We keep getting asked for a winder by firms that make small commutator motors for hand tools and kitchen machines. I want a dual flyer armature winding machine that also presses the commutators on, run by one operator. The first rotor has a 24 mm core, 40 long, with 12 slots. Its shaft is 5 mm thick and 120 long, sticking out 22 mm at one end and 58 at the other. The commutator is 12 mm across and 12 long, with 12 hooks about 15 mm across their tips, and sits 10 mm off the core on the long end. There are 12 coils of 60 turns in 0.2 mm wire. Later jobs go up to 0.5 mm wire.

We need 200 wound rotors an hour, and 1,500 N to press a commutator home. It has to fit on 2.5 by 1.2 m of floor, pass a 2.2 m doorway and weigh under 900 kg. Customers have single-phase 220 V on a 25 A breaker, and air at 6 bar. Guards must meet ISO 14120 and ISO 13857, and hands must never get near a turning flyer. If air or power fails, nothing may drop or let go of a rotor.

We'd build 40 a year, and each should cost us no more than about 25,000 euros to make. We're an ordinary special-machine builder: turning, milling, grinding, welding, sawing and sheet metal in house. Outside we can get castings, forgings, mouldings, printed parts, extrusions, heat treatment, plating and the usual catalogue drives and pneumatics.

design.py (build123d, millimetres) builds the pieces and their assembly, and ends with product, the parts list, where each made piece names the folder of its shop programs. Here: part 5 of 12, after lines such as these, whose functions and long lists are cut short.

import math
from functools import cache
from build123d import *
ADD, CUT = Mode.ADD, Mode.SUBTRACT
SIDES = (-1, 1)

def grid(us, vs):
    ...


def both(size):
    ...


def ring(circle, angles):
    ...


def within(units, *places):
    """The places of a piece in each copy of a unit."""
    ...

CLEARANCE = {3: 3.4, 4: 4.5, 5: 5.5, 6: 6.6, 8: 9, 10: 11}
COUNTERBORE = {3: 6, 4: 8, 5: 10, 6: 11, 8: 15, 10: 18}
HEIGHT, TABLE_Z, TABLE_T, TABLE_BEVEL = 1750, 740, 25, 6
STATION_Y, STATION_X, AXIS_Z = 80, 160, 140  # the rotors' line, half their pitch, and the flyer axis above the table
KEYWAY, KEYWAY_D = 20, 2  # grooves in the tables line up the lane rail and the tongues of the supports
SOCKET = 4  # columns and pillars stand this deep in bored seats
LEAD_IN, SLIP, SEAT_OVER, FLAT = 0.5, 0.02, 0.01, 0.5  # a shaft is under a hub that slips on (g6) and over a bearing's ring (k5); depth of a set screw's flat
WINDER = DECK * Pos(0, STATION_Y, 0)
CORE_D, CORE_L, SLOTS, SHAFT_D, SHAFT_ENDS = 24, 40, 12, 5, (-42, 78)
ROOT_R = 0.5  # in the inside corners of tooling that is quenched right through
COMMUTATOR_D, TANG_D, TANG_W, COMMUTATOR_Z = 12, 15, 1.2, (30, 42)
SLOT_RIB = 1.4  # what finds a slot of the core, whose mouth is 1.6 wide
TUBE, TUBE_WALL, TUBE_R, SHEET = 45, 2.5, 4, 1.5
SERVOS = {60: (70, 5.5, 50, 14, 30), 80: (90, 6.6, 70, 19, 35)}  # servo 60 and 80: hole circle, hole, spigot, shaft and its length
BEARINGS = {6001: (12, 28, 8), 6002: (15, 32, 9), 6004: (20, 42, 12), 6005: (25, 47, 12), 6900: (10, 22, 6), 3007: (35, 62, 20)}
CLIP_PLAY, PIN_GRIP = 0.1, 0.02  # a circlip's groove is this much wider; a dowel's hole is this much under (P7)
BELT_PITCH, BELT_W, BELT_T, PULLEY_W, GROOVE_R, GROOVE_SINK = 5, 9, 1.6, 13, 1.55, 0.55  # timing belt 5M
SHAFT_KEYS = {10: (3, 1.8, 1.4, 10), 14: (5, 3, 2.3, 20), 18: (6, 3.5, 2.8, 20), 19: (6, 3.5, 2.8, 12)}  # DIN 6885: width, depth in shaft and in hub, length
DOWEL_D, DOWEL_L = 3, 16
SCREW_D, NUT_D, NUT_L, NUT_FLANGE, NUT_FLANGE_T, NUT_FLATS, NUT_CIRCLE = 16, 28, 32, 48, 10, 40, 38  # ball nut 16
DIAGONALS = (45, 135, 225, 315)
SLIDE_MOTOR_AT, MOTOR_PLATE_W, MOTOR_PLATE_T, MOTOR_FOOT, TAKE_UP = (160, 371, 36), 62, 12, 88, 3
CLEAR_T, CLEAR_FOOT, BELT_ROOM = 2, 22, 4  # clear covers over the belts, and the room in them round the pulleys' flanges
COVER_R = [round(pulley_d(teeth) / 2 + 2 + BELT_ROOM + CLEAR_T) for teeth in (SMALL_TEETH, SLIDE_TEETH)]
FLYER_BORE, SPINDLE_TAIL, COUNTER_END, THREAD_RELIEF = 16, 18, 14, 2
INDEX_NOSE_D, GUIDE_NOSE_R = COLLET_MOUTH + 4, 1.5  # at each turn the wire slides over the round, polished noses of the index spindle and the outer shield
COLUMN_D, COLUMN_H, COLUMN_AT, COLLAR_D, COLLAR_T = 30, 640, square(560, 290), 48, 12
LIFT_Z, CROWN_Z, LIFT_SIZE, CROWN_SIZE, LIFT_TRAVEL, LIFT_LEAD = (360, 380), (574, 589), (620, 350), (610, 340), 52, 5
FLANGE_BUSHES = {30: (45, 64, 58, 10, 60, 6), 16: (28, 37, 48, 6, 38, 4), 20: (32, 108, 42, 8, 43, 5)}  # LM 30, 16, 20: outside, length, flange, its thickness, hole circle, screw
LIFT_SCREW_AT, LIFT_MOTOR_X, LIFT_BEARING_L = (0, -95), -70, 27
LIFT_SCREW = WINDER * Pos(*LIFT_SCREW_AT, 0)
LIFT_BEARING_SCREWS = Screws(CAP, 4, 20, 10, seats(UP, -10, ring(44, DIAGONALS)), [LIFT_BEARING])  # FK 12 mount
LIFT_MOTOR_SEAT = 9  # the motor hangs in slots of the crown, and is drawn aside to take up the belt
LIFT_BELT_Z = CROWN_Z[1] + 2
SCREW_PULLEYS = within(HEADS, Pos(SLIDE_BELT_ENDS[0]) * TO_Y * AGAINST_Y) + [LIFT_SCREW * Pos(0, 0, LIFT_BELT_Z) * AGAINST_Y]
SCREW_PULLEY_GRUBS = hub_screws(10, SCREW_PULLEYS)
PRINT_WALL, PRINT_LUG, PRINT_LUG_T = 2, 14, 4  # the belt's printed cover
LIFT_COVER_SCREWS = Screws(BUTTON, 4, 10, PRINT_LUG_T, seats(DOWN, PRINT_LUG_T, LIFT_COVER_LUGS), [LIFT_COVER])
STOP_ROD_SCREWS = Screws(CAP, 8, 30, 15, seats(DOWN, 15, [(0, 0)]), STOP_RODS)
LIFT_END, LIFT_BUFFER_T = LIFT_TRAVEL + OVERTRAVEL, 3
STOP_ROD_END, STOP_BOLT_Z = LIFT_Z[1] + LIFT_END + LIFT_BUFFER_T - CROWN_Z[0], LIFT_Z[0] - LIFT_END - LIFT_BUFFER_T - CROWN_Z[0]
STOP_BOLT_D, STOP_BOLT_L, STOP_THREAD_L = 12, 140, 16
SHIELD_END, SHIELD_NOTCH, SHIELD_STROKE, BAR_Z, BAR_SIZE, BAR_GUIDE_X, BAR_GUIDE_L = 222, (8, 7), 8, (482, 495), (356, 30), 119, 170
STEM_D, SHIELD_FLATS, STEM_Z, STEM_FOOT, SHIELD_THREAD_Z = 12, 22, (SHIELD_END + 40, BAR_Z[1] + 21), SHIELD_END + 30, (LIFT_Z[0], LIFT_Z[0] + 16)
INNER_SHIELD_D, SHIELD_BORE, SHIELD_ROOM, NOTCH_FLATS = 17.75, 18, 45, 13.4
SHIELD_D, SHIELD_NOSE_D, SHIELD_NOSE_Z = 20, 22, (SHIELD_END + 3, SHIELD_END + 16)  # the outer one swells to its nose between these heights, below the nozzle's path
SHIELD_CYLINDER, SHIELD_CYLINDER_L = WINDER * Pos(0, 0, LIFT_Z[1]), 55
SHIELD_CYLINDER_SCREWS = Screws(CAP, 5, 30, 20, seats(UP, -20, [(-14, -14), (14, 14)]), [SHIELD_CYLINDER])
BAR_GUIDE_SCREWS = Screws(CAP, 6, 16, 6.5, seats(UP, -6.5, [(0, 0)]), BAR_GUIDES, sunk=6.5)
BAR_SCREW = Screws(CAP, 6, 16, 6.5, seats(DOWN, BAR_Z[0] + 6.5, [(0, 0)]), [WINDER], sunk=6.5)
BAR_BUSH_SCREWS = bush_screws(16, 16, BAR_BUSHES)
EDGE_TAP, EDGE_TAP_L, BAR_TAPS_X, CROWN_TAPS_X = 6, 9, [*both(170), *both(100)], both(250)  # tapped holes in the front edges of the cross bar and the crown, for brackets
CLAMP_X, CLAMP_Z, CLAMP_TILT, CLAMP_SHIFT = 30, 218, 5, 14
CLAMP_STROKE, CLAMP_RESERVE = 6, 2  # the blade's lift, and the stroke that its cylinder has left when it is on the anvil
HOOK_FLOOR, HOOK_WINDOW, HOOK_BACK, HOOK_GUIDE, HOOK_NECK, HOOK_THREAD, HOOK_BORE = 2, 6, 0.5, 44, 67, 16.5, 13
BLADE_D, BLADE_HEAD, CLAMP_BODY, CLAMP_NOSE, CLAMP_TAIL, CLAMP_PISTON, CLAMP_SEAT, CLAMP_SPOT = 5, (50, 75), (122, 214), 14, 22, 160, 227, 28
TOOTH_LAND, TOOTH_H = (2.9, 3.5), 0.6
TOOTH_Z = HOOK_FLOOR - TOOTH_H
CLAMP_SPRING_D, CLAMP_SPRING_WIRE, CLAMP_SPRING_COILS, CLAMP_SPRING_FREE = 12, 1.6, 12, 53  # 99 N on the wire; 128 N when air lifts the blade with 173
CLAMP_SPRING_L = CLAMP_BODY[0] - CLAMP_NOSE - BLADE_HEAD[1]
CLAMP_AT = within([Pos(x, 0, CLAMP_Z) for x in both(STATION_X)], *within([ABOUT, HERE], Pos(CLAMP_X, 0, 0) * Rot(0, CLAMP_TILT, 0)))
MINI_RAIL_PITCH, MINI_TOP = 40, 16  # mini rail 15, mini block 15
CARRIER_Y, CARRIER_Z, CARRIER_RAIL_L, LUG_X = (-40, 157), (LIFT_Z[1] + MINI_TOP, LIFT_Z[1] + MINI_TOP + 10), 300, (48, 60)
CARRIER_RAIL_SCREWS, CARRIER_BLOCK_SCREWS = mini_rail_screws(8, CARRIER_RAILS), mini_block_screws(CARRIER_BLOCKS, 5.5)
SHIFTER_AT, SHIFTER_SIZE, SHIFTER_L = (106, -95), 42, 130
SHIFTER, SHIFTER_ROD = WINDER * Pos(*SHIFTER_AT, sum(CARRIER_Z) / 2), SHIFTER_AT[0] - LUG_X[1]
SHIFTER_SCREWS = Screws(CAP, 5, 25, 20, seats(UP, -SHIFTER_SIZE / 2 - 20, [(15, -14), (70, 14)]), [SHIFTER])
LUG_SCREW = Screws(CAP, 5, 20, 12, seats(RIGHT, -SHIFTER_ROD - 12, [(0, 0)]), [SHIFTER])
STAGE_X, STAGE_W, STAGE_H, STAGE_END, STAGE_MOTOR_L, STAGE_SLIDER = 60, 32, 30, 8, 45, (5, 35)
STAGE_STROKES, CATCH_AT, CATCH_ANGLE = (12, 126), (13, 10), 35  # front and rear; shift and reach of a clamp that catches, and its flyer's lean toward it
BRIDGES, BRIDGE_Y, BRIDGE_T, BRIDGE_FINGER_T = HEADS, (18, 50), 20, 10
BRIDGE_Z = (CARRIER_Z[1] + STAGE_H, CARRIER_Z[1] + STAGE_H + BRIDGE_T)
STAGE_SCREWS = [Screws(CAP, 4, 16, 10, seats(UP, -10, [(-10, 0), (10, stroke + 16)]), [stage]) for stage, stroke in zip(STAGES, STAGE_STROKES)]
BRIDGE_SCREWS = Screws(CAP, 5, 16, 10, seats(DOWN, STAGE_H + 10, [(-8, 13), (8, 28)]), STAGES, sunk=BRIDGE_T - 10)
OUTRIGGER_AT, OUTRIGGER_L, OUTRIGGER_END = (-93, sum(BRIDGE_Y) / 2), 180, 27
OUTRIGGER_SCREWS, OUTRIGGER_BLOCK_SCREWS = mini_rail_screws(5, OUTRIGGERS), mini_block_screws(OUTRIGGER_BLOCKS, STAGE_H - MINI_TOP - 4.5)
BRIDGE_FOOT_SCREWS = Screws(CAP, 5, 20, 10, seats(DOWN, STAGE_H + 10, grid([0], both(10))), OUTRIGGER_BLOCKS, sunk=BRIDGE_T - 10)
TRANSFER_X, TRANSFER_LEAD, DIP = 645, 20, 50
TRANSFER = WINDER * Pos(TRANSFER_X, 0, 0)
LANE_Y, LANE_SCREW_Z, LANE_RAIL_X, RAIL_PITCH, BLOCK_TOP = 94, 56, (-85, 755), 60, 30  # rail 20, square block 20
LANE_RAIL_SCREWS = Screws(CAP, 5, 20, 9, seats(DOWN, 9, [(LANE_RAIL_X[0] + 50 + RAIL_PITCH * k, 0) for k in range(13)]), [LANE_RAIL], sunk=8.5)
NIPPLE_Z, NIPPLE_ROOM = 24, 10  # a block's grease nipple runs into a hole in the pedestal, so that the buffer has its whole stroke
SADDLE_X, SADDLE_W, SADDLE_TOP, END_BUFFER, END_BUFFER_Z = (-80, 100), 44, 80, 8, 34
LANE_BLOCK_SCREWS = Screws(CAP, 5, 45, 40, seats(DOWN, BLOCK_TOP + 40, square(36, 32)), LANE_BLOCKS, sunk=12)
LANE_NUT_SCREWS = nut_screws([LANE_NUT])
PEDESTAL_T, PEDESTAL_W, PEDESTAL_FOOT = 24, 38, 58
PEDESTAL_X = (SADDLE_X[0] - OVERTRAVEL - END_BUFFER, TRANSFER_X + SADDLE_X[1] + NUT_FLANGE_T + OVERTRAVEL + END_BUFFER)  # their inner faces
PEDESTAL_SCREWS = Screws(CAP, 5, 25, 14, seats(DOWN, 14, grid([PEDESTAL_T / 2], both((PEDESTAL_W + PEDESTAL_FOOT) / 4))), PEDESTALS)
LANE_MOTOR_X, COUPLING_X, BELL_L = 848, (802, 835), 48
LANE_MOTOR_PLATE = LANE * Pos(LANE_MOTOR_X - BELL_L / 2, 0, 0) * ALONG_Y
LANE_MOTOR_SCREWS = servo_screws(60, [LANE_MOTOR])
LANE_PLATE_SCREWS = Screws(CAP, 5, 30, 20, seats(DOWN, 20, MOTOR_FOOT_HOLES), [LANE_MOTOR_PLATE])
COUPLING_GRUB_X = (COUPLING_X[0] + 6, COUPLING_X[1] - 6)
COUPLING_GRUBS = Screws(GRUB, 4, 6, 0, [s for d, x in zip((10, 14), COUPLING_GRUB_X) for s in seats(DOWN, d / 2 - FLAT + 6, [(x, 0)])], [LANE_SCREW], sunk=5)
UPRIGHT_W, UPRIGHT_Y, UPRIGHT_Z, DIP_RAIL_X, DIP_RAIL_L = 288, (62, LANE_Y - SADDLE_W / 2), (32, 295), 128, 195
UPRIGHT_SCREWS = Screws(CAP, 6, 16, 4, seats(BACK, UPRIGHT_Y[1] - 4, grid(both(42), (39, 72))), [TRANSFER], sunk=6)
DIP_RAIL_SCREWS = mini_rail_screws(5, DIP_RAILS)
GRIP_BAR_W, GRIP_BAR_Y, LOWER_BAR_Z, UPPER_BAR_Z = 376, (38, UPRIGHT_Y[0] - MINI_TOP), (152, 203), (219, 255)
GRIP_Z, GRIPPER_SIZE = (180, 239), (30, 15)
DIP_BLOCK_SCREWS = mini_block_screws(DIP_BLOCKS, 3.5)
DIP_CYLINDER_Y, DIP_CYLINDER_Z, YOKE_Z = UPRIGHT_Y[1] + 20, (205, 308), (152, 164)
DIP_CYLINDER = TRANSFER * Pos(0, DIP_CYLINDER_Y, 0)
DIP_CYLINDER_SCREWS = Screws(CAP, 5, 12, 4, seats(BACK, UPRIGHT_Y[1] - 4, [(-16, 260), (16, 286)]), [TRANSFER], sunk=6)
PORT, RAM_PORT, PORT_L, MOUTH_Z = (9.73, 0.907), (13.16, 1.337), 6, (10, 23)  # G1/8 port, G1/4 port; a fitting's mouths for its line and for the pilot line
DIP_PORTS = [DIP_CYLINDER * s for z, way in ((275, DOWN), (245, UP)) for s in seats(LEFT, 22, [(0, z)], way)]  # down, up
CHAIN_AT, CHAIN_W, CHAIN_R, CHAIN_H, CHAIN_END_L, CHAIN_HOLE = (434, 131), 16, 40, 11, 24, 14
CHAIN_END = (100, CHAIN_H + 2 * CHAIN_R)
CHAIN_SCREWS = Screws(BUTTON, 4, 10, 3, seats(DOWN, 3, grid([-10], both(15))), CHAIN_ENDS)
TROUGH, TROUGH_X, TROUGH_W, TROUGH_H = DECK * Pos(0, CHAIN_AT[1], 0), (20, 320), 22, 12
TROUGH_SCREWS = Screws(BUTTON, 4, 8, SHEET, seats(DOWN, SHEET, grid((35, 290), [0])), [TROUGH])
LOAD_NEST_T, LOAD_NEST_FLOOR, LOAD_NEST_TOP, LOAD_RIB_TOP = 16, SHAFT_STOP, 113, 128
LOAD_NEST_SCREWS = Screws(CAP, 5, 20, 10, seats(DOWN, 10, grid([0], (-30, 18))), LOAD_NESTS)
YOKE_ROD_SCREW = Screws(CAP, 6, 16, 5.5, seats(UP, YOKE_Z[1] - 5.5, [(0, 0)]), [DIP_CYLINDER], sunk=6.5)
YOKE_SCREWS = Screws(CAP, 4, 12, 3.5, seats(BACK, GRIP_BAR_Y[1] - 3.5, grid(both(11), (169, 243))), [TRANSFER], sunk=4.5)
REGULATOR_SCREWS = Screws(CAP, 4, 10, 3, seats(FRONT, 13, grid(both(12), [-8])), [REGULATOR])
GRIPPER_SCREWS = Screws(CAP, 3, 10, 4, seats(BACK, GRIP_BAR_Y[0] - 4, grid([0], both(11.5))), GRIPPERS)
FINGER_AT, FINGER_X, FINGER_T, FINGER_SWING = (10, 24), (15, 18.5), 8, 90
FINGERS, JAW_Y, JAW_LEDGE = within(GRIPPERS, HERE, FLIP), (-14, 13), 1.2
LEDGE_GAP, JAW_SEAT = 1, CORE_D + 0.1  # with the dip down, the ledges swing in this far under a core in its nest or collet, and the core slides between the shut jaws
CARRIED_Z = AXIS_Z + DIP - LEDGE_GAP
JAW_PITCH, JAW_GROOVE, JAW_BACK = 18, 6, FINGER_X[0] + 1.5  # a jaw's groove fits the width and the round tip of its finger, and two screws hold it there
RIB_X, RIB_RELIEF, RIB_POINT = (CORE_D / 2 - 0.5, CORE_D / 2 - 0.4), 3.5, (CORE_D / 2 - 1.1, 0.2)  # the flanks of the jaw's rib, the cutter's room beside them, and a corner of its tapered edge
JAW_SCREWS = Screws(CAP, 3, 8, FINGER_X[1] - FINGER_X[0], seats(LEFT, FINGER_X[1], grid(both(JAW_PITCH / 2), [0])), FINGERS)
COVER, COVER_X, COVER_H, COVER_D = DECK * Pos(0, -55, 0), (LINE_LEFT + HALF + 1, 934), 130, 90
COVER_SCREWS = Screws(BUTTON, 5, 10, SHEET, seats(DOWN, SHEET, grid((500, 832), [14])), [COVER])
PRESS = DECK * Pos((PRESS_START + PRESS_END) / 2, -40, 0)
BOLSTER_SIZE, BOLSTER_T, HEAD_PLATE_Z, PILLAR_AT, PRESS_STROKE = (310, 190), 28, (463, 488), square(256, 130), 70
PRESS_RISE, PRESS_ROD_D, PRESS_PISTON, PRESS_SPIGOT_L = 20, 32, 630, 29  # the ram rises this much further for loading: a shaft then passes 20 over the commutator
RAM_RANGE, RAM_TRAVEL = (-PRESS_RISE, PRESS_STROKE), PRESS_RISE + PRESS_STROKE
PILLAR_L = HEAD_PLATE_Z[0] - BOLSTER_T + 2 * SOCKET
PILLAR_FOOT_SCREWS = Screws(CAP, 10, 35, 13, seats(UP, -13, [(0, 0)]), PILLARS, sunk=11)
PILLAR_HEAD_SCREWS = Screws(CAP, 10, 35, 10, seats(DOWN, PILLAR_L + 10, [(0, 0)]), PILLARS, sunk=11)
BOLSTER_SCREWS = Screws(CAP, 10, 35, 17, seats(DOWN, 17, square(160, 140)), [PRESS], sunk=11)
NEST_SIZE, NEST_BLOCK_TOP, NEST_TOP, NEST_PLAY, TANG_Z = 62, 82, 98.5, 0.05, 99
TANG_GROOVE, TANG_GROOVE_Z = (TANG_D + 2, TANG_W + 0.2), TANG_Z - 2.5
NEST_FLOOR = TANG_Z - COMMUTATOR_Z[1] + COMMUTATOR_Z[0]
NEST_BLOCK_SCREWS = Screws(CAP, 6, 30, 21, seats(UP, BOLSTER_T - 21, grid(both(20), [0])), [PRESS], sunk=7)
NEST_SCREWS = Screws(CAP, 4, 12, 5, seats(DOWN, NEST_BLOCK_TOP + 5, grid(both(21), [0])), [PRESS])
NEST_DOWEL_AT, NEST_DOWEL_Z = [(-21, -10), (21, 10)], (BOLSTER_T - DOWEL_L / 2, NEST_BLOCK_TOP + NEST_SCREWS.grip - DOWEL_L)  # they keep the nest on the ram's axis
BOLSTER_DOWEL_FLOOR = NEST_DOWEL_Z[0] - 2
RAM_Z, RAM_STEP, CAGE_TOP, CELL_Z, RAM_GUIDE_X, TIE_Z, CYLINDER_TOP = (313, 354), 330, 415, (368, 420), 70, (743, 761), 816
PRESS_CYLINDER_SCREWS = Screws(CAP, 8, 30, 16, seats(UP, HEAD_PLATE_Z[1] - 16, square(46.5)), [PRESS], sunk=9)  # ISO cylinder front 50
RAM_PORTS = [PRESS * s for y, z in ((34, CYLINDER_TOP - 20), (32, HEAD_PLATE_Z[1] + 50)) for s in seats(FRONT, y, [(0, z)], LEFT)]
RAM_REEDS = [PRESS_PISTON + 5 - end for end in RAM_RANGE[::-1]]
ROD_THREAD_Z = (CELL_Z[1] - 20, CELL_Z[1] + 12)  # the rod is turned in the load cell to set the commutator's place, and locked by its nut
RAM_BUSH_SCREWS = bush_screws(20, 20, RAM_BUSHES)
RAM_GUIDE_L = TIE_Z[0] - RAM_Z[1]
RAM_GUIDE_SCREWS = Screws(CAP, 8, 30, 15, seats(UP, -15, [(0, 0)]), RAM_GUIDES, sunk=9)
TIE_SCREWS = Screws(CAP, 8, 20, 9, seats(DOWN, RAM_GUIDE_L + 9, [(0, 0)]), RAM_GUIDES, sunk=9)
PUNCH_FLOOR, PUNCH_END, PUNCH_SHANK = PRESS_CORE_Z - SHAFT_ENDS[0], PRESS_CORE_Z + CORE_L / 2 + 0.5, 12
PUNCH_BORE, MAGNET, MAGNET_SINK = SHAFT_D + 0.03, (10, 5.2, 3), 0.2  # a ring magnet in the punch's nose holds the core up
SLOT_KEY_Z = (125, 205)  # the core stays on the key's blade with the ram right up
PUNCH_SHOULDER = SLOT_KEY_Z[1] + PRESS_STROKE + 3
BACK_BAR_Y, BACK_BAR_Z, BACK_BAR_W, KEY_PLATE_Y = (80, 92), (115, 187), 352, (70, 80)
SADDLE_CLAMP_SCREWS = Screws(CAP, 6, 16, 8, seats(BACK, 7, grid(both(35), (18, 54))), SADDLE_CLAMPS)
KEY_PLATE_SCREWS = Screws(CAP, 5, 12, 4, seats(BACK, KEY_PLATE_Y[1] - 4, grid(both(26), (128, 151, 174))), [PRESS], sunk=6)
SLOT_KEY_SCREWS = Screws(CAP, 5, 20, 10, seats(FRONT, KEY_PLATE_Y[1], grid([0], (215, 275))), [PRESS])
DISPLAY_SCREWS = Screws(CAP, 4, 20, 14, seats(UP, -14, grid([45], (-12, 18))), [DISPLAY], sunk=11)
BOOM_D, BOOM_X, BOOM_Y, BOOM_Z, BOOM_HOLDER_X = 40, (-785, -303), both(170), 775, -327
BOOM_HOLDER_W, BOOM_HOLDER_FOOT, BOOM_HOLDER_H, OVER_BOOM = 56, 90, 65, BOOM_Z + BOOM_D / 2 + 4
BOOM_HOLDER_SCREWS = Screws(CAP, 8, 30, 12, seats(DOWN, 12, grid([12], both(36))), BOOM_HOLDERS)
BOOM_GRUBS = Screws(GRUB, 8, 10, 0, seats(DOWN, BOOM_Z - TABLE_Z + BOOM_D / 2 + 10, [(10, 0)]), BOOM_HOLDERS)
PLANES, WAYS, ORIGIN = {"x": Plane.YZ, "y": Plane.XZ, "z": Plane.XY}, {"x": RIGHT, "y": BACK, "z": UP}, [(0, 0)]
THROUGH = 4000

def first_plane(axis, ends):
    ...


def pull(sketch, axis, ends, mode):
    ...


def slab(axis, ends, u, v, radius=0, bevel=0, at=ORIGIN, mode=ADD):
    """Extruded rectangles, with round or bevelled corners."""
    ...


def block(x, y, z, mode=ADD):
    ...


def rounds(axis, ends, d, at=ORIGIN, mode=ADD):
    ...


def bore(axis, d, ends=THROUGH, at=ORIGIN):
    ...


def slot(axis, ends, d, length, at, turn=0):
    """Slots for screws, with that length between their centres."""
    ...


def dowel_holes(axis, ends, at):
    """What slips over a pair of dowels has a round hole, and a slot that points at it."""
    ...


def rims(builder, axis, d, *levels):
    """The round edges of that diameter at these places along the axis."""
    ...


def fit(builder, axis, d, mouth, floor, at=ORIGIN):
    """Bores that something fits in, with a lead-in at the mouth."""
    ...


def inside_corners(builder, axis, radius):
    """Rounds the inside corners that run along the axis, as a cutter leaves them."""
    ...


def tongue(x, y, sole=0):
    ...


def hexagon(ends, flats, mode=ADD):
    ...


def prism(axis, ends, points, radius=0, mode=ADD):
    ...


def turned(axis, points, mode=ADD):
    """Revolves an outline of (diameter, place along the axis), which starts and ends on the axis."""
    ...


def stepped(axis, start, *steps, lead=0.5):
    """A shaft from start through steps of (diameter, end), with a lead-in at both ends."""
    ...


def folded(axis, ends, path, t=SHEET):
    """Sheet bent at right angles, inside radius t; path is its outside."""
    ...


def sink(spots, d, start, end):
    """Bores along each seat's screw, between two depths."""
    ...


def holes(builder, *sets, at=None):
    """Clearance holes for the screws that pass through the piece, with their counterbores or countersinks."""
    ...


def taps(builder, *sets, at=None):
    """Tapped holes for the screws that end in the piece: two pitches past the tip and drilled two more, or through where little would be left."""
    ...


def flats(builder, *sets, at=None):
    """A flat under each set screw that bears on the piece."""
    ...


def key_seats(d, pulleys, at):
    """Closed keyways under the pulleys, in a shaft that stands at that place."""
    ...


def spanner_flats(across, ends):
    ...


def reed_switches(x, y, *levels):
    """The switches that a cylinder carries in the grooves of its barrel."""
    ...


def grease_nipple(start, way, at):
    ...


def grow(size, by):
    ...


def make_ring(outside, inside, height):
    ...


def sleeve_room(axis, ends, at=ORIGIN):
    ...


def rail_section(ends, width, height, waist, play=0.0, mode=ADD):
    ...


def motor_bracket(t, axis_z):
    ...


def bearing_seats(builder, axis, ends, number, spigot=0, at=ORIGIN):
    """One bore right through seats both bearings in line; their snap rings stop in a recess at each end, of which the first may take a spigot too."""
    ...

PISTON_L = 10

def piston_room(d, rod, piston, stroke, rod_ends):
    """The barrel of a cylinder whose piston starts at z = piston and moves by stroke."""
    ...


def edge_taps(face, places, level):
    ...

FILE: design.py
def make_crown_plate():
    motor = (LIFT_MOTOR_X, LIFT_SCREW_AT[1])
    spots = [(motor[0] + x, motor[1] + y) for x, y in ring(SERVOS[60][0], DIAGONALS)]
    with BuildPart() as p:
        slab("z", CROWN_Z, *CROWN_SIZE, bevel=6)
        fit(p, "z", COLUMN_D + 2 * SLIP, *CROWN_Z, COLUMN_AT)
        fit(p, "z", FLANGE_BUSHES[16][0] + SLIP, *CROWN_Z[::-1], grid(both(BAR_GUIDE_X), [0]))
        bore("z", 26, at=[LIFT_SCREW_AT])
        slot("z", THROUGH, SERVOS[60][2] + 0.5, TAKE_UP, [motor])
        slot("z", THROUGH, CLEARANCE[5], TAKE_UP, spots)
        slot("z", (CROWN_Z[0] + LIFT_MOTOR_SEAT, CROWN_Z[1]), COUNTERBORE[5], TAKE_UP, spots)
        edge_taps(-CROWN_SIZE[1] / 2, CROWN_TAPS_X, sum(CROWN_Z) / 2)
        holes(p, STOP_ROD_SCREWS, at=WINDER)
        taps(p, BAR_BUSH_SCREWS, LIFT_BEARING_SCREWS, LIFT_COVER_SCREWS, at=WINDER)
    return p.part


def make_lift_belt_cover():
    width, room = 2 * COVER_R[0], LIFT_BELT_Z + PULLEY_W + BELT_ROOM - CROWN_Z[1]
    with BuildPart() as p:
        with BuildSketch():
            SlotCenterToCenter(-LIFT_MOTOR_X, width)
        extrude(amount=room + PRINT_WALL)
        fillet(p.faces().sort_by(Axis.Z)[-1].edges(), PRINT_WALL)
        slab("z", (0, PRINT_LUG_T), PRINT_LUG, width + 2 * PRINT_LUG, 4)
        slot("z", (0, room), width - 2 * PRINT_WALL, -LIFT_MOTOR_X, ORIGIN)
        holes(p, LIFT_COVER_SCREWS)
    return p.part


def make_lift_screw():
    with BuildPart() as p:
        stepped("z", LIFT_Z[1] - LIFT_END - 1, (SCREW_D, CROWN_Z[0] - LIFT_BEARING_L), (12, CROWN_Z[0] + 9), (10, LIFT_BELT_Z + PULLEY_W))
        flats(p, SCREW_PULLEY_GRUBS, at=LIFT_SCREW)
        key_seats(10, SCREW_PULLEYS[2:], LIFT_SCREW)
    return p.part


def make_lift_bearing():
    """FK 12."""
    with BuildPart() as p:
        slab("z", (-10, 0), 44, 44, bevel=3)
        rounds("z", (-LIFT_BEARING_L, -10), 36)
        sleeve_room("z", (-LIFT_BEARING_L, 0))
        holes(p, LIFT_BEARING_SCREWS)
    return p.part


@cache
def make_stop_rod():
    """Its end stops the lift's way up, and the head of the shoulder screw in it the way down."""
    seat = STOP_BOLT_Z + STOP_BOLT_L
    with BuildPart() as p:
        stepped("z", STOP_ROD_END, (20, 0))
        for d, end in ((STOP_BOLT_D + 0.5, seat), (10, seat + STOP_THREAD_L + 3), (8.5, seat + STOP_THREAD_L + 6)):  # M10
            bore("z", d, (STOP_ROD_END, end))
        taps(p, STOP_ROD_SCREWS)
    return p.part


@cache
def make_stop_bolt():
    with BuildPart() as p:
        stepped("z", -9, (18, 0), (STOP_BOLT_D, STOP_BOLT_L), (10, STOP_BOLT_L + STOP_THREAD_L))
        hexagon((-9, -4), 6, CUT)
    return p.part


@cache
def make_outer_shield():
    """M16 x 1.5 into the lift plate; its bore guides the inner shield's stem, and its round nose leads the wire past the tangs."""
    (face, top), neck = SHIELD_THREAD_Z, SHIELD_END + 53
    with BuildPart() as p:
        turned("z", [(SHIELD_NOSE_D, SHIELD_END), (SHIELD_NOSE_D, SHIELD_NOSE_Z[0]), (SHIELD_D, SHIELD_NOSE_Z[1]), (SHIELD_D, neck), (16, neck + 5), (16, face - 8),
                     (24, face - 8), (24, face), (14, face), (14, face + 3), (16, face + 3), (16, top - 1), (14, top)])
        fillet(rims(p, "z", SHIELD_NOSE_D, SHIELD_END), GUIDE_NOSE_R)
        bore("z", STEM_D + 0.05)
        bore("z", SHIELD_BORE, (SHIELD_END, SHIELD_END + SHIELD_ROOM))
        spanner_flats(SHIELD_FLATS, (face - 8, face))
    return p.part


@cache
def make_inner_shield():
    """It covers the tangs, and one stands out of the flat at each notch. Flat and bore meet in a cutting edge, on which the lead is broken off beside its tang."""
    with BuildPart() as p:
        stepped("z", SHIELD_END, (INNER_SHIELD_D, STEM_Z[0]), lead=0.3)
        bore("z", TANG_D + 0.4, (SHIELD_END, STEM_FOOT - 2))
        bore("z", 10)  # M10 x 1 for the stem
        block(SHIELD_NOTCH[0], THROUGH, (SHIELD_END, SHIELD_END + SHIELD_NOTCH[1]), CUT)
        spanner_flats(NOTCH_FLATS, (SHIELD_END, SHIELD_END + SHIELD_NOTCH[1]))
    return p.part


@cache
def make_shield_stem():
    """Its bore centres the top of the rotor's shaft; M10 x 1 below, M8 on top."""
    with BuildPart() as p:
        stepped("z", STEM_FOOT, (10, STEM_Z[0] - THREAD_RELIEF), (8.5, STEM_Z[0]), (STEM_D, BAR_Z[0]), (8, STEM_Z[1]), lead=0.7)
        fit(p, "z", SHAFT_D + 0.1, STEM_FOOT, SHIELD_END + 63)
    return p.part


def make_cross_bar():
    with BuildPart() as p:
        slab("z", BAR_Z, *BAR_SIZE, bevel=3)
        bore("z", 8.4, at=grid(both(STATION_X), [0]))
        edge_taps(-BAR_SIZE[1] / 2, BAR_TAPS_X, sum(BAR_Z) / 2)
        holes(p, BAR_SCREW, BAR_GUIDE_SCREWS, at=WINDER)
    return p.part


@cache
def make_bar_guide():
    """Rod LM16."""
    with BuildPart() as p:
        stepped("z", 0, (16, BAR_GUIDE_L))
        taps(p, BAR_GUIDE_SCREWS)
    return p.part


def make_shield_cylinder():
    with BuildPart() as p:
        slab("z", (0, SHIELD_CYLINDER_L), 40, 40, bevel=2)
        reed_switches((9, 15), (20, 24), 14, 40)
        piston_room(25, 12, 33, -SHIELD_STROKE, (33, SHIELD_CYLINDER_L))
        taps(p, SHIELD_CYLINDER_SCREWS)
    return p.part


def make_shield_rod():
    with BuildPart() as p:
        stepped("z", 33, (25, 33 + PISTON_L), (12, BAR_Z[0] - LIFT_Z[1]))
        taps(p, BAR_SCREW, at=SHIELD_CYLINDER)
    return p.part


def make_clamp_carrier():
    """A plate on four blocks, round the shield cylinder; it bears both stages and both outrigger rails."""
    (x, y), (front, rear) = OUTRIGGER_AT, CARRIER_Y
    ends = [y + stroke + OUTRIGGER_END + 1 for stroke in STAGE_STROKES]
    with BuildPart() as p:
        block(both(8 - x), CARRIER_Y, CARRIER_Z)
        for bar in ((front - 16, front + 16), (rear - 16, ends[1])):
            block(270, bar, CARRIER_Z)
        block((LUG_X[0], 8 - x), (-ends[0], front), CARRIER_Z)
        block(LUG_X, (SHIFTER_AT[1] - 8, front), CARRIER_Z)
        block(both(24 + CLAMP_SHIFT), (-23, 28), THROUGH, CUT)
        inside_corners(p, "z", 7)
        holes(p, CARRIER_BLOCK_SCREWS, LUG_SCREW, *STAGE_SCREWS, at=WINDER)
        taps(p, OUTRIGGER_SCREWS, at=WINDER)
    return p.part


@cache
def make_stage(stroke):
    """Its rail, its ball screw between two end blocks, and its motor."""
    travel, motor = (STAGE_SLIDER[0], STAGE_SLIDER[1] + stroke), STAGE_SLIDER[0] - STAGE_END
    with BuildPart() as p:
        block(STAGE_W, grow(travel, STAGE_END), (0, STAGE_H - 1))
        block(THROUGH, travel, (8, STAGE_H), CUT)
        block(12, travel, (8, 13))
        rounds("y", travel, 8, [(0, 19)])
        slab("y", (motor - STAGE_MOTOR_L, motor), 28, (1, STAGE_H - 1), bevel=3)
        taps(p, STAGE_SCREWS[STAGE_STROKES.index(stroke)])
    return p.part


@cache
def make_stage_slider():
    with BuildPart() as p:
        block(STAGE_W, STAGE_SLIDER, (9, STAGE_H))
        block(12.04, THROUGH, (0, 13.02), CUT)
        bore("y", 8.04, at=[(0, 19)])
        taps(p, BRIDGE_SCREWS)
    return p.part


@cache
def make_clamp_bridge():
    """Each clamp is turned in its thread until its window faces the flyer, and locked by a nut."""
    spots = within(CLAMP_AT[1::2], Pos(0, 0, CLAMP_SEAT))
    fingers = [round(spot.position.X) for spot in spots]
    with BuildPart() as p:
        block(grow(tuple(fingers), 16), BRIDGE_Y, BRIDGE_Z)
        slab("z", BRIDGE_Z, 32, (-16, sum(BRIDGE_Y) / 2), 5, at=grid(fingers, [0]))
        slab("z", BRIDGE_Z, STAGE_W, STAGE_SLIDER, 3, at=[(STAGE_X, 0)])
        inside_corners(p, "z", 7)
        slab("z", (BRIDGE_Z[0] + BRIDGE_FINGER_T, BRIDGE_Z[1]), 50, both(BRIDGE_Y[0]), at=grid(fingers, [0]), mode=CUT)
        sink(spots, CLAMP_SPOT, -5, 0)
        sink(spots, 16, 0, 12)  # M16 x 1.5
        holes(p, BRIDGE_SCREWS, BRIDGE_FOOT_SCREWS, at=BRIDGES[1])
    return p.part


@cache
def make_bridge_foot():
    """It is faced at assembly until it is level with the stage's slider."""
    with BuildPart() as p:
        slab("z", (MINI_TOP, STAGE_H), BRIDGE_Y[1] - BRIDGE_Y[0], 36, bevel=1)
        holes(p, OUTRIGGER_BLOCK_SCREWS)
        taps(p, BRIDGE_FOOT_SCREWS)
    return p.part


def make_shifter_case():
    face = -SHIFTER_SIZE / 2
    with BuildPart() as p:
        slab("x", (0, SHIFTER_L), SHIFTER_SIZE, SHIFTER_SIZE, bevel=2)
        for seam in (((45, 46), SHIFTER_SIZE), ((46, SHIFTER_L), (-15, -14))):  # round its motor's cover
            slab("y", (face, face + 1), *seam, mode=CUT)
        bore("y", 4, (face, face + 2), grid([SHIFTER_L - 14], both(17)))
        bore("x", 12.05, (0, 40))
        bore("x", 18.05, (30 - CLAMP_SHIFT, 30 + PISTON_L + CLAMP_SHIFT))
        taps(p, SHIFTER_SCREWS)
    return p.part


def make_shifter_rod():
    with BuildPart() as p:
        stepped("x", -SHIFTER_ROD, (12, 30), (18, 30 + PISTON_L))
        taps(p, LUG_SCREW)
    return p.part


@cache
def make_clamp_cylinder():
    """Tandem mini cylinder 16; air draws its rod in."""
    with BuildPart() as p:
        stepped("z", CLAMP_BODY[0] - CLAMP_NOSE, (16, CLAMP_BODY[0]), (20, CLAMP_BODY[1]), (16, CLAMP_BODY[1] + CLAMP_TAIL))
        piston_room(16, 6, CLAMP_PISTON - CLAMP_RESERVE, CLAMP_STROKE + CLAMP_RESERVE, (0, CLAMP_PISTON))
    return p.part


@cache
def make_clamp_rod():
    with BuildPart() as p:
        stepped("z", BLADE_HEAD[1] - 10, (6, CLAMP_PISTON), (16, CLAMP_PISTON + PISTON_L))
    return p.part


def make_clamp_spring():
    return make_ring(CLAMP_SPRING_D, CLAMP_SPRING_D - 2 * CLAMP_SPRING_WIRE, CLAMP_SPRING_L)


@cache
def make_wire_hook(grooved=True):
    """Its window opens toward the flyer, and goes round the lead; the window's floor is the anvil, with a groove for the blade's tooth."""
    inner, outer = grow(TOOTH_LAND, 2 * TOOTH_H)
    with BuildPart() as p:
        stepped("z", 0, (8, HOOK_GUIDE - 4), (13, HOOK_NECK), (20, CLAMP_BODY[0]))
        bore("z", BLADE_D, (HOOK_FLOOR, HOOK_GUIDE))
        if grooved:
            turned("z", [(inner, HOOK_FLOOR), *grid(TOOTH_LAND, [TOOTH_Z]), (outer, HOOK_FLOOR), (outer, HOOK_GUIDE)], CUT)
        bore("z", 9.5, (HOOK_GUIDE, CLAMP_BODY[0]))
        bore("z", HOOK_BORE, (HOOK_NECK + 3, CLAMP_BODY[0]))
        bore("z", 14.5, (CLAMP_BODY[0] - HOOK_THREAD - 3, CLAMP_BODY[0]))
        bore("z", 16, (CLAMP_BODY[0] - HOOK_THREAD, CLAMP_BODY[0]))  # M16 x 1.5
        block(THROUGH, (-HOOK_BACK, BLADE_D), (HOOK_FLOOR, HOOK_FLOOR + HOOK_WINDOW), CUT)
    return p.part


@cache
def make_wire_blade():
    """The spring on its collar presses its tooth into the wire, with or without air; the carrier then draws the lead over the inner shield's edge."""
    (neck, top), (inner, outer), stem = BLADE_HEAD, TOOTH_LAND, BLADE_D - 2 * SLIP
    with BuildPart() as p:
        turned("z", [(outer, TOOTH_Z), (stem, TOOTH_Z + (stem - outer) / 2), (stem, neck), (9, neck), (9, top - 3), (CLAMP_SPRING_D, top - 3), (CLAMP_SPRING_D, top)])
        chamfer(rims(p, "z", CLAMP_SPRING_D, top), 0.3)
        with Locations((0, 0, TOOTH_Z)):
            Cone(inner / 2, 0, inner / 2, align=(Align.CENTER, Align.CENTER, Align.MIN), mode=CUT)
        bore("z", 5, (top - 15, top))
        bore("z", 6, (top - 13, top))  # M6 for the piston rod
    return p.part


# ================================================================ Transfer
def make_lane_rail():
    with BuildPart() as p:
        rail_section(LANE_RAIL_X, 20, 17.5, (7, 13.5))
        holes(p, LANE_RAIL_SCREWS)
    return p.part


@cache
def make_lane_block():
    with BuildPart() as p:
        block(76, SADDLE_W, (4.6, BLOCK_TOP))
        grease_nipple(38, 1, (0, NIPPLE_Z))
        rail_section(THROUGH, 20, 17.5, (7, 13.5), 0.02, CUT)
        taps(p, LANE_BLOCK_SCREWS)
    return p.part


def make_lane_screw():
    """A nut clamps it in the two bearings at the motor's end; its far end slides in the third as it warms."""
    far = PEDESTAL_X[0] - PEDESTAL_T
    with BuildPart() as p:
        stepped("x", far - 2, (12 - SLIP, far + BEARINGS[6001][2] + 1), (SCREW_D, PEDESTAL_X[1]), (12, PEDESTAL_X[1] + PEDESTAL_T + 9), (10, COUPLING_X[0] + 14))
        flats(p, COUPLING_GRUBS)
    return p.part


@cache
def make_pedestal():
    with BuildPart() as p:
        block((0, PEDESTAL_T), PEDESTAL_W, (0, LANE_SCREW_Z + PEDESTAL_W / 2))
        block((0, PEDESTAL_T), PEDESTAL_FOOT, (0, PEDESTAL_SCREWS.grip))
        tongue((0, PEDESTAL_T), KEYWAY)
        bearing_seats(p, "x", (0, PEDESTAL_T), 6001, at=[(0, LANE_SCREW_Z)])
        bore("x", 6, at=[(0, END_BUFFER_Z)])  # M6 for the buffer
        bore("x", NIPPLE_ROOM, at=[(0, NIPPLE_Z - KEYWAY_D)])
        holes(p, PEDESTAL_SCREWS)
    return p.part


def make_lane_motor_plate():
    """Servo 60 input; it houses the coupling, whose screws are reached from above."""
    with BuildPart() as p:
        motor_bracket(BELL_L, LANE_SCREW_Z)
        tongue(KEYWAY, BELL_L)
        bore("y", 36, at=[(0, LANE_SCREW_Z)])
        fit(p, "y", SERVOS[60][2] + 2 * SLIP, -BELL_L / 2, 5 - BELL_L / 2, [(0, LANE_SCREW_Z)])
        bore("z", 6.5, (LANE_SCREW_Z, THROUGH), [(0, LANE_MOTOR_X - BELL_L / 2 - x) for x in COUPLING_GRUB_X])
        holes(p, LANE_PLATE_SCREWS)
        taps(p, LANE_MOTOR_SCREWS, at=LANE_MOTOR_PLATE)
    return p.part


@cache
def make_end_buffer():
    with BuildPart() as p:
        stepped("x", -END_BUFFER, (12, 0), (6, 10))
    return p.part


def make_coupling():
    with BuildPart() as p:
        stepped("x", COUPLING_X[0], (30, COUPLING_X[1]), lead=1)
        bore("x", 10)
        bore("x", 14, (COUPLING_X[0] + 15, COUPLING_X[1]))
        block((COUPLING_X[0] + 15, COUPLING_X[1]), SHAFT_KEYS[14][0], (-7 - SHAFT_KEYS[14][2], 0), CUT)
        taps(p, COUPLING_GRUBS)
    return p.part


def make_saddle():
    with BuildPart() as p:
        slab("z", (BLOCK_TOP - KEYWAY_D, SADDLE_TOP), SADDLE_X, SADDLE_W, at=[(0, LANE_Y)])
        bore("x", 20, at=[(LANE_Y, LANE_SCREW_Z)])
        fit(p, "x", NUT_D + 2 * SLIP, SADDLE_X[1], SADDLE_X[1] - NUT_L - 1, [(LANE_Y, LANE_SCREW_Z)])  # nut housing 16
        holes(p, LANE_BLOCK_SCREWS, at=TRANSFER)
        taps(p, LANE_NUT_SCREWS, UPRIGHT_SCREWS, at=TRANSFER)
    return p.part


def make_upright():
    with BuildPart() as p:
        slab("y", UPRIGHT_Y, UPRIGHT_W, UPRIGHT_Z, 6)
        slab("y", THROUGH, 70, (SADDLE_TOP + 10, 235), 5, mode=CUT)
        bore("y", CHAIN_HOLE, at=[CHAIN_END])
        holes(p, UPRIGHT_SCREWS, DIP_CYLINDER_SCREWS)
        taps(p, DIP_RAIL_SCREWS, REGULATOR_SCREWS, CHAIN_SCREWS, at=TRANSFER)
    return p.part


def gripper_bar(builder, zs, grip_z, notch, notch_z):
    slab("y", GRIP_BAR_Y, GRIP_BAR_W, zs, 3)
    slab("y", THROUGH, notch, notch_z, 3, mode=CUT)
    slab("y", THROUGH, GRIPPER_SIZE[0] + 0.4, GRIPPER_SIZE[1] + 0.4, 2, at=grid(both(STATION_X), [grip_z]), mode=CUT)
    holes(builder, DIP_BLOCK_SCREWS, YOKE_SCREWS, at=TRANSFER)
    taps(builder, GRIPPER_SCREWS, at=TRANSFER)


def make_lower_bar():
    with BuildPart() as p:
        gripper_bar(p, LOWER_BAR_Z, GRIP_Z[0], 54, (176, UPPER_BAR_Z[0]))
    return p.part


def make_upper_bar():
    with BuildPart() as p:
        gripper_bar(p, UPPER_BAR_Z, GRIP_Z[1], 122, (LOWER_BAR_Z[1], 231))
    return p.part

def make_yoke():
    with BuildPart() as p:
        block(32, (GRIP_BAR_Y[1], UPRIGHT_Y[0] - 2), (YOKE_Z[0], 250))
        block(32, (GRIP_BAR_Y[1], DIP_CYLINDER_Y + 10), YOKE_Z)
        holes(p, YOKE_ROD_SCREW, at=TRANSFER)
        taps(p, YOKE_SCREWS)
    return p.part


def make_dip_cylinder():
    with BuildPart() as p:
        slab("z", DIP_CYLINDER_Z, 44, 40, bevel=1)
        reed_switches((-26, -22), 6, 247, 277)
        sink([DIP_CYLINDER.inverse() * port for port in DIP_PORTS], PORT[0], 0, PORT_L + 2)
        piston_room(25, 12, 272, -DIP, THROUGH)
        taps(p, DIP_CYLINDER_SCREWS, at=DIP_CYLINDER)
    return p.part


def make_dip_rod():
    """The nut on its upper end sets the stroke."""
    stop = DIP_CYLINDER_Z[1] + DIP
    with BuildPart() as p:
        stepped("z", YOKE_Z[1], (12, 272), (25, 272 + PISTON_L), (12, stop), (27, stop + 26), (20, stop + 33))
        taps(p, YOKE_ROD_SCREW)
    return p.part


def make_regulator():
    with BuildPart() as p:
        block(34, (10, 13), (-14, 20))
        slab("z", (0.5, 58), 34, (-8, 20), bevel=3)
        rounds("y", (-24, -8), 40, [(0, 14)])
        rounds("z", (58, 68), 20, [(0, 6)])
        rounds("z", (68, 78), 6, [(0, 6)])
        slab("z", (76, 86), 26, 10, 4, at=[(0, 6)])
        holes(p, REGULATOR_SCREWS)
    return p.part


@cache
def make_gripper_body():
    x, y = FINGER_AT
    with BuildPart() as p:
        slab("y", (19, 78), *GRIPPER_SIZE, 2)
        block(12, (GRIP_BAR_Y[0] - 4, GRIP_BAR_Y[0]), 30)
        for s in SIDES:
            block((s * 4.5, s * 20), (10, 33), FINGER_T + 0.1, CUT)
        rounds("z", 12, 3, grid(both(x), [y]))
        holes(p, GRIPPER_SCREWS)
    return p.part


@cache
def make_gripper_finger():
    (x, y), root = FINGER_AT, JAW_Y[1] + 1
    with BuildPart() as p:
        rounds("z", FINGER_T, 8, [FINGER_AT])
        prism("z", FINGER_T, [(x, y + 1), (x, y - 4), (FINGER_X[0], y - 9), (FINGER_X[0], root), (FINGER_X[1], root), (FINGER_X[1], y + 1)])
        block(FINGER_X, (-JAW_PITCH / 2, root), JAW_GROOVE - SLIP)
        rounds("x", FINGER_X, JAW_GROOVE - SLIP, [(-JAW_PITCH / 2, 0)])
        bore("z", 3.05, at=[FINGER_AT])
        holes(p, JAW_SCREWS)
    return p.part


def finger_seat(builder):
    slot("x", (FINGER_X[0], JAW_BACK), JAW_GROOVE, 2 * JAW_PITCH, [(JAW_PITCH / 2, 0)])
    taps(builder, JAW_SCREWS)


@cache
def make_core_jaw(side):
    """The core is carried on its ledge. The right one has a rib that sets the slots' angle; the left one is fitted upside down"""
    foot = CARRIED_Z - CORE_L / 2 - GRIP_Z[0]
    with BuildPart() as p:
        block((9, JAW_BACK), JAW_Y, (side * (foot - 2), side * FINGER_T / 2))
        bore("z", JAW_SEAT, (side * foot, side * FINGER_T))
        bore("z", CORE_D - 2 * JAW_LEDGE)
        if side > 0:
            slot("z", (foot, FINGER_T), RIB_RELIEF, 4, grid([RIB_X[1] - 2], both((SLOT_RIB + RIB_RELIEF) / 2)))
            half = [RIB_POINT, (RIB_X[0], SLOT_RIB / 2), (FINGER_X[0], SLOT_RIB / 2)]
            prism("z", (foot, FINGER_T / 2), [(x, -y) for x, y in half] + half[::-1])
        finger_seat(p)
    return p.part


@cache
def make_shaft_jaw():
    with BuildPart() as p:
        block((1, JAW_BACK), JAW_Y, FINGER_T)
        bore("z", SHAFT_D)
        finger_seat(p)
    return p.part


@cache
def make_loading_nest():
    """The shaft stands in its bore, and the rotor is turned until a slot drops over its rib. It is set to a rotor that the grippers hold."""
    face, edge = -CORE_D / 2 - 1, 1.5 - CORE_D / 2
    with BuildPart() as p:
        block(LOAD_NEST_T, (-36, 24), (0, LOAD_NEST_SCREWS.grip))
        block(LOAD_NEST_T, (-20, 8), (0, LOAD_NEST_TOP))
        block(LOAD_NEST_T, (-20, face), (0, LOAD_RIB_TOP))
        inside_corners(p, "x", 4.5)
        with BuildSketch(first_plane("x", SLOT_RIB)) as rib:
            Polygon((face, LOAD_NEST_FLOOR), (0, LOAD_NEST_FLOOR), (0, LOAD_NEST_TOP), (edge, LOAD_NEST_TOP), (edge, LOAD_RIB_TOP - 3), (face, LOAD_RIB_TOP), align=None)
            fillet(rib.vertices().sort_by_distance((edge, LOAD_NEST_TOP))[0], 4.5)
        pull(rib, "x", SLOT_RIB, ADD)
        fit(p, "z", SHAFT_D + 0.1, LOAD_NEST_TOP, LOAD_NEST_FLOOR)
        holes(p, LOAD_NEST_SCREWS)
    return p.part


def make_chain_trough():
    half = TROUGH_W / 2
    with BuildPart() as p:
        folded("x", TROUGH_X, [(-half, TROUGH_H), (-half, 0), (half, 0), (half, TROUGH_H)])
        holes(p, TROUGH_SCREWS)
    return p.part


def make_lane_cover():
    with BuildPart() as p:
        folded("x", (COVER_X[0], COVER_X[1] - 2 * SHEET), [(24, 0), (0, 0), (0, COVER_H), (COVER_D, COVER_H)])
        folded("z", (2 * SHEET, COVER_H - 2 * SHEET), [(COVER_X[1] - 30, 0), (COVER_X[1], 0), (COVER_X[1], COVER_D)])
        holes(p, COVER_SCREWS)
    return p.part


# ================================================================ Commutator press
def make_bolster():
    with BuildPart() as p:
        slab("z", (0, BOLSTER_T), *BOLSTER_SIZE, bevel=4)
        fit(p, "z", COLUMN_D + 2 * SLIP, BOLSTER_T, BOLSTER_T - SOCKET, PILLAR_AT)
        dowel_holes("z", (BOLSTER_DOWEL_FLOOR, BOLSTER_T), NEST_DOWEL_AT)
        holes(p, BOLSTER_SCREWS, NEST_BLOCK_SCREWS, PILLAR_FOOT_SCREWS, at=PRESS)
    return p.part


@cache
def make_pillar():
    with BuildPart() as p:
        stepped("z", 0, (COLUMN_D, PILLAR_L))
        taps(p, PILLAR_FOOT_SCREWS, PILLAR_HEAD_SCREWS)
    return p.part


def make_head_plate():
    with BuildPart() as p:
        slab("z", HEAD_PLATE_Z, BOLSTER_SIZE[0] + 4, BOLSTER_SIZE[1], bevel=8)
        fit(p, "z", 40 + 2 * SLIP, *HEAD_PLATE_Z[::-1])  # ISO mounting 50
        fit(p, "z", FLANGE_BUSHES[20][0] + SLIP, *HEAD_PLATE_Z[::-1], grid(both(RAM_GUIDE_X), [0]))
        fit(p, "z", COLUMN_D + 2 * SLIP, HEAD_PLATE_Z[0], HEAD_PLATE_Z[0] + SOCKET, PILLAR_AT)
        holes(p, PILLAR_HEAD_SCREWS, PRESS_CYLINDER_SCREWS, DISPLAY_SCREWS, at=PRESS)
        taps(p, RAM_BUSH_SCREWS, at=PRESS)
    return p.part


def make_press_cylinder():
    with BuildPart() as p:
        slab("z", (HEAD_PLATE_Z[1], TIE_Z[1]), 64, 64, 4)
        slab("z", (TIE_Z[1], CYLINDER_TOP), 68, 68, 3)
        rounds("z", (HEAD_PLATE_Z[1] - PRESS_SPIGOT_L, HEAD_PLATE_Z[1]), 40)
        reed_switches((14, 20), (32, 36), *RAM_REEDS)
        sink([PRESS.inverse() * port for port in RAM_PORTS], RAM_PORT[0], 0, PORT_L + 2)
        piston_room(50, PRESS_ROD_D, PRESS_PISTON + PRESS_RISE, -RAM_TRAVEL, (0, PRESS_PISTON))
        taps(p, PRESS_CYLINDER_SCREWS)
    return p.part


def make_press_rod():
    """Rod thread M16x1.5."""
    with BuildPart() as p:
        stepped("z", ROD_THREAD_Z[0], (16, ROD_THREAD_Z[1]), (PRESS_ROD_D, PRESS_PISTON), (50, PRESS_PISTON + PISTON_L))
    return p.part


def make_load_cell():
    with BuildPart() as p:
        stepped("z", CELL_Z[0], (50, CELL_Z[0] + 22), (44, CELL_Z[0] + 25), (50, CELL_Z[0] + 34), (34, CELL_Z[1]))
        bore("z", 16, (CELL_Z[1] - 25, CELL_Z[1]))
        bore("z", 10, (CELL_Z[0], CELL_Z[0] + 15))
    return p.part


def make_cell_cage():
    with BuildPart() as p:
        block(92, 50, (RAM_Z[1], CAGE_TOP))
        block(56, THROUGH, (CELL_Z[0], CAGE_TOP), CUT)
        bore("z", CLEARANCE[10])
    return p.part


def make_ram_plate():
    with BuildPart() as p:
        slab("z", (RAM_STEP, RAM_Z[1]), 195, 70, bevel=5)
        slab("z", (RAM_Z[0], RAM_STEP), 107, 70, bevel=4)
        fit(p, "z", PUNCH_SHANK, *RAM_Z)
        holes(p, RAM_GUIDE_SCREWS, at=PRESS)
    return p.part


@cache
def make_ram_guide():
    """Rod LM20."""
    with BuildPart() as p:
        stepped("z", 0, (20, RAM_GUIDE_L))
        taps(p, RAM_GUIDE_SCREWS, TIE_SCREWS)
    return p.part


def make_tie_plate():
    with BuildPart() as p:
        slab("z", TIE_Z, 178, 92, bevel=4)
        slab("z", THROUGH, 71, 71, 6.5, mode=CUT)
        holes(p, TIE_SCREWS, at=PRESS)
    return p.part


def make_punch():
    """Its honed bore guides the shaft, and the hardened floor of the bore presses on the shaft's end."""
    pocket = PUNCH_END + MAGNET_SINK + MAGNET[2]
    with BuildPart() as p:
        stepped("z", PUNCH_END, (14, PUNCH_SHOULDER), (30, RAM_Z[0]), (PUNCH_SHANK - 2 * SLIP, RAM_Z[1] - 2), (10, CELL_Z[0] + 12), lead=1)  # M10 into the load cell
        bore("z", MAGNET[0] + 0.1, (PUNCH_END, pocket))
        fit(p, "z", PUNCH_BORE, pocket, PUNCH_FLOOR)
        spanner_flats(27, (PUNCH_SHOULDER, PUNCH_SHOULDER + 12))
    return p.part


def make_punch_magnet():
    with BuildPart() as p:
        stepped("z", 0, (MAGNET[0], MAGNET[2]), lead=0.15)
        bore("z", MAGNET[1])
    return p.part


def make_nest_block():
    with BuildPart() as p:
        slab("z", (BOLSTER_T, NEST_BLOCK_TOP), NEST_SIZE, NEST_SIZE, bevel=2)
        bore("z", 8)
        for z in NEST_DOWEL_Z:
            bore("z", DOWEL_D - PIN_GRIP, (z - 2, z + DOWEL_L + 2), NEST_DOWEL_AT)
        taps(p, NEST_BLOCK_SCREWS, NEST_SCREWS)
    return p.part


def make_nest(root=ROOT_R, grooved=True):
    """Its grooves take the tangs, and so hold the commutator at its angle to the slot key."""
    boss, seat, flange = 28, COMMUTATOR_D + NEST_PLAY, NEST_BLOCK_TOP + NEST_SCREWS.grip
    with BuildPart() as p:
        slab("z", (NEST_BLOCK_TOP, flange), 54, 30, 3)
        rounds("z", (NEST_BLOCK_TOP, NEST_TOP), boss)
        bore("z", SHAFT_D + 0.2)
        fit(p, "z", seat, NEST_TOP, NEST_FLOOR)
        if root:
            fillet(rims(p, "z", boss, flange) + rims(p, "z", seat, NEST_FLOOR), root)
        if grooved:
            with BuildSketch(Plane.XY.offset(TANG_GROOVE_Z)):
                with PolarLocations(0, SLOTS // 2, angular_range=180):
                    Rectangle(*TANG_GROOVE)
            extrude(amount=NEST_TOP - TANG_GROOVE_Z, mode=CUT)
        dowel_holes("z", THROUGH, NEST_DOWEL_AT)
        holes(p, NEST_SCREWS)
    return p.part


def make_back_bar():
    with BuildPart() as p:
        block(BACK_BAR_W, BACK_BAR_Y, BACK_BAR_Z)
        taps(p, KEY_PLATE_SCREWS, SADDLE_CLAMP_SCREWS, at=PRESS)
    return p.part


@cache
def make_saddle_clamp():
    height, back = (0, BACK_BAR_Z[1] - BACK_BAR_Z[0]), COLUMN_D / 2 - 0.3  # the gap to the bar lets the screws squeeze the pillar
    with BuildPart() as p:
        slab("z", height, 42, (-21, 40), 18)
        block(92, (7, back), height)
        block(THROUGH, (back, 50), THROUGH, CUT)
        inside_corners(p, "z", 8.5)
        slot("z", THROUGH, COLUMN_D, COLUMN_D, [(0, COLUMN_D / 2)], 90)
        holes(p, SADDLE_CLAMP_SCREWS)
    return p.part


def make_key_plate():
    with BuildPart() as p:
        prism("y", KEY_PLATE_Y, [(-36, BACK_BAR_Z[0]), (36, BACK_BAR_Z[0]), (36, 291), (26, 301), (-26, 301), (-36, 291)])
        holes(p, KEY_PLATE_SCREWS, SLOT_KEY_SCREWS)
    return p.part


def make_slot_key():
    """Its blade runs in a slot of the core, so that the slots meet the tangs at the same angle each time."""
    with BuildPart() as p:
        block(56, (38, KEY_PLATE_Y[0]), (180, 298))
        block(10, (38, KEY_PLATE_Y[0]), SLOT_KEY_Z)
        inside_corners(p, "y", 11)
        block(10, (CORE_D / 2 + 1, KEY_PLATE_Y[0]), SLOT_KEY_Z)
        block(SLOT_RIB, (CORE_D / 2 - 1.5, CORE_D / 2 + 1), SLOT_KEY_Z)
        taps(p, SLOT_KEY_SCREWS)
    return p.part


def make_force_display():
    with BuildPart() as p:
        slab("y", 60, 109, (0, 70), 3)
        slab("y", (-30, -29), 95, (6.5, 63.5), mode=CUT)  # the seam round its front plate
        slab("y", (-30, -29), 93, (7.5, 62.5))
        slab("y", (-30, -28), 82, (13, 57), mode=CUT)
        slab("y", (-29, -28), 6, 9, at=[(8.5 * k - 30, 46) for k in range(8)])
        slab("y", (-29, -28), 60, (18, 37))
        bore("y", 5, (-30, -27), grid(both(47), (7, 63)))
        taps(p, DISPLAY_SCREWS)
    return p.part


# ================================================================ Tensioner rack
@cache
def make_boom():
    with BuildPart() as p:
        stepped("x", 0, (BOOM_D, BOOM_X[1] - BOOM_X[0]), lead=1.5)
    return p.part


@cache
def make_boom_holder():
    with BuildPart() as p:
        block(48, BOOM_HOLDER_FOOT, (0, BOOM_HOLDER_SCREWS.grip))
        block(48, BOOM_HOLDER_W, (0, BOOM_HOLDER_H))
        fit(p, "x", BOOM_D + 2 * SLIP, -24, 24, [(0, BOOM_Z - TABLE_Z)])
        holes(p, BOOM_HOLDER_SCREWS)
        taps(p, BOOM_GRUBS)
    return p.part
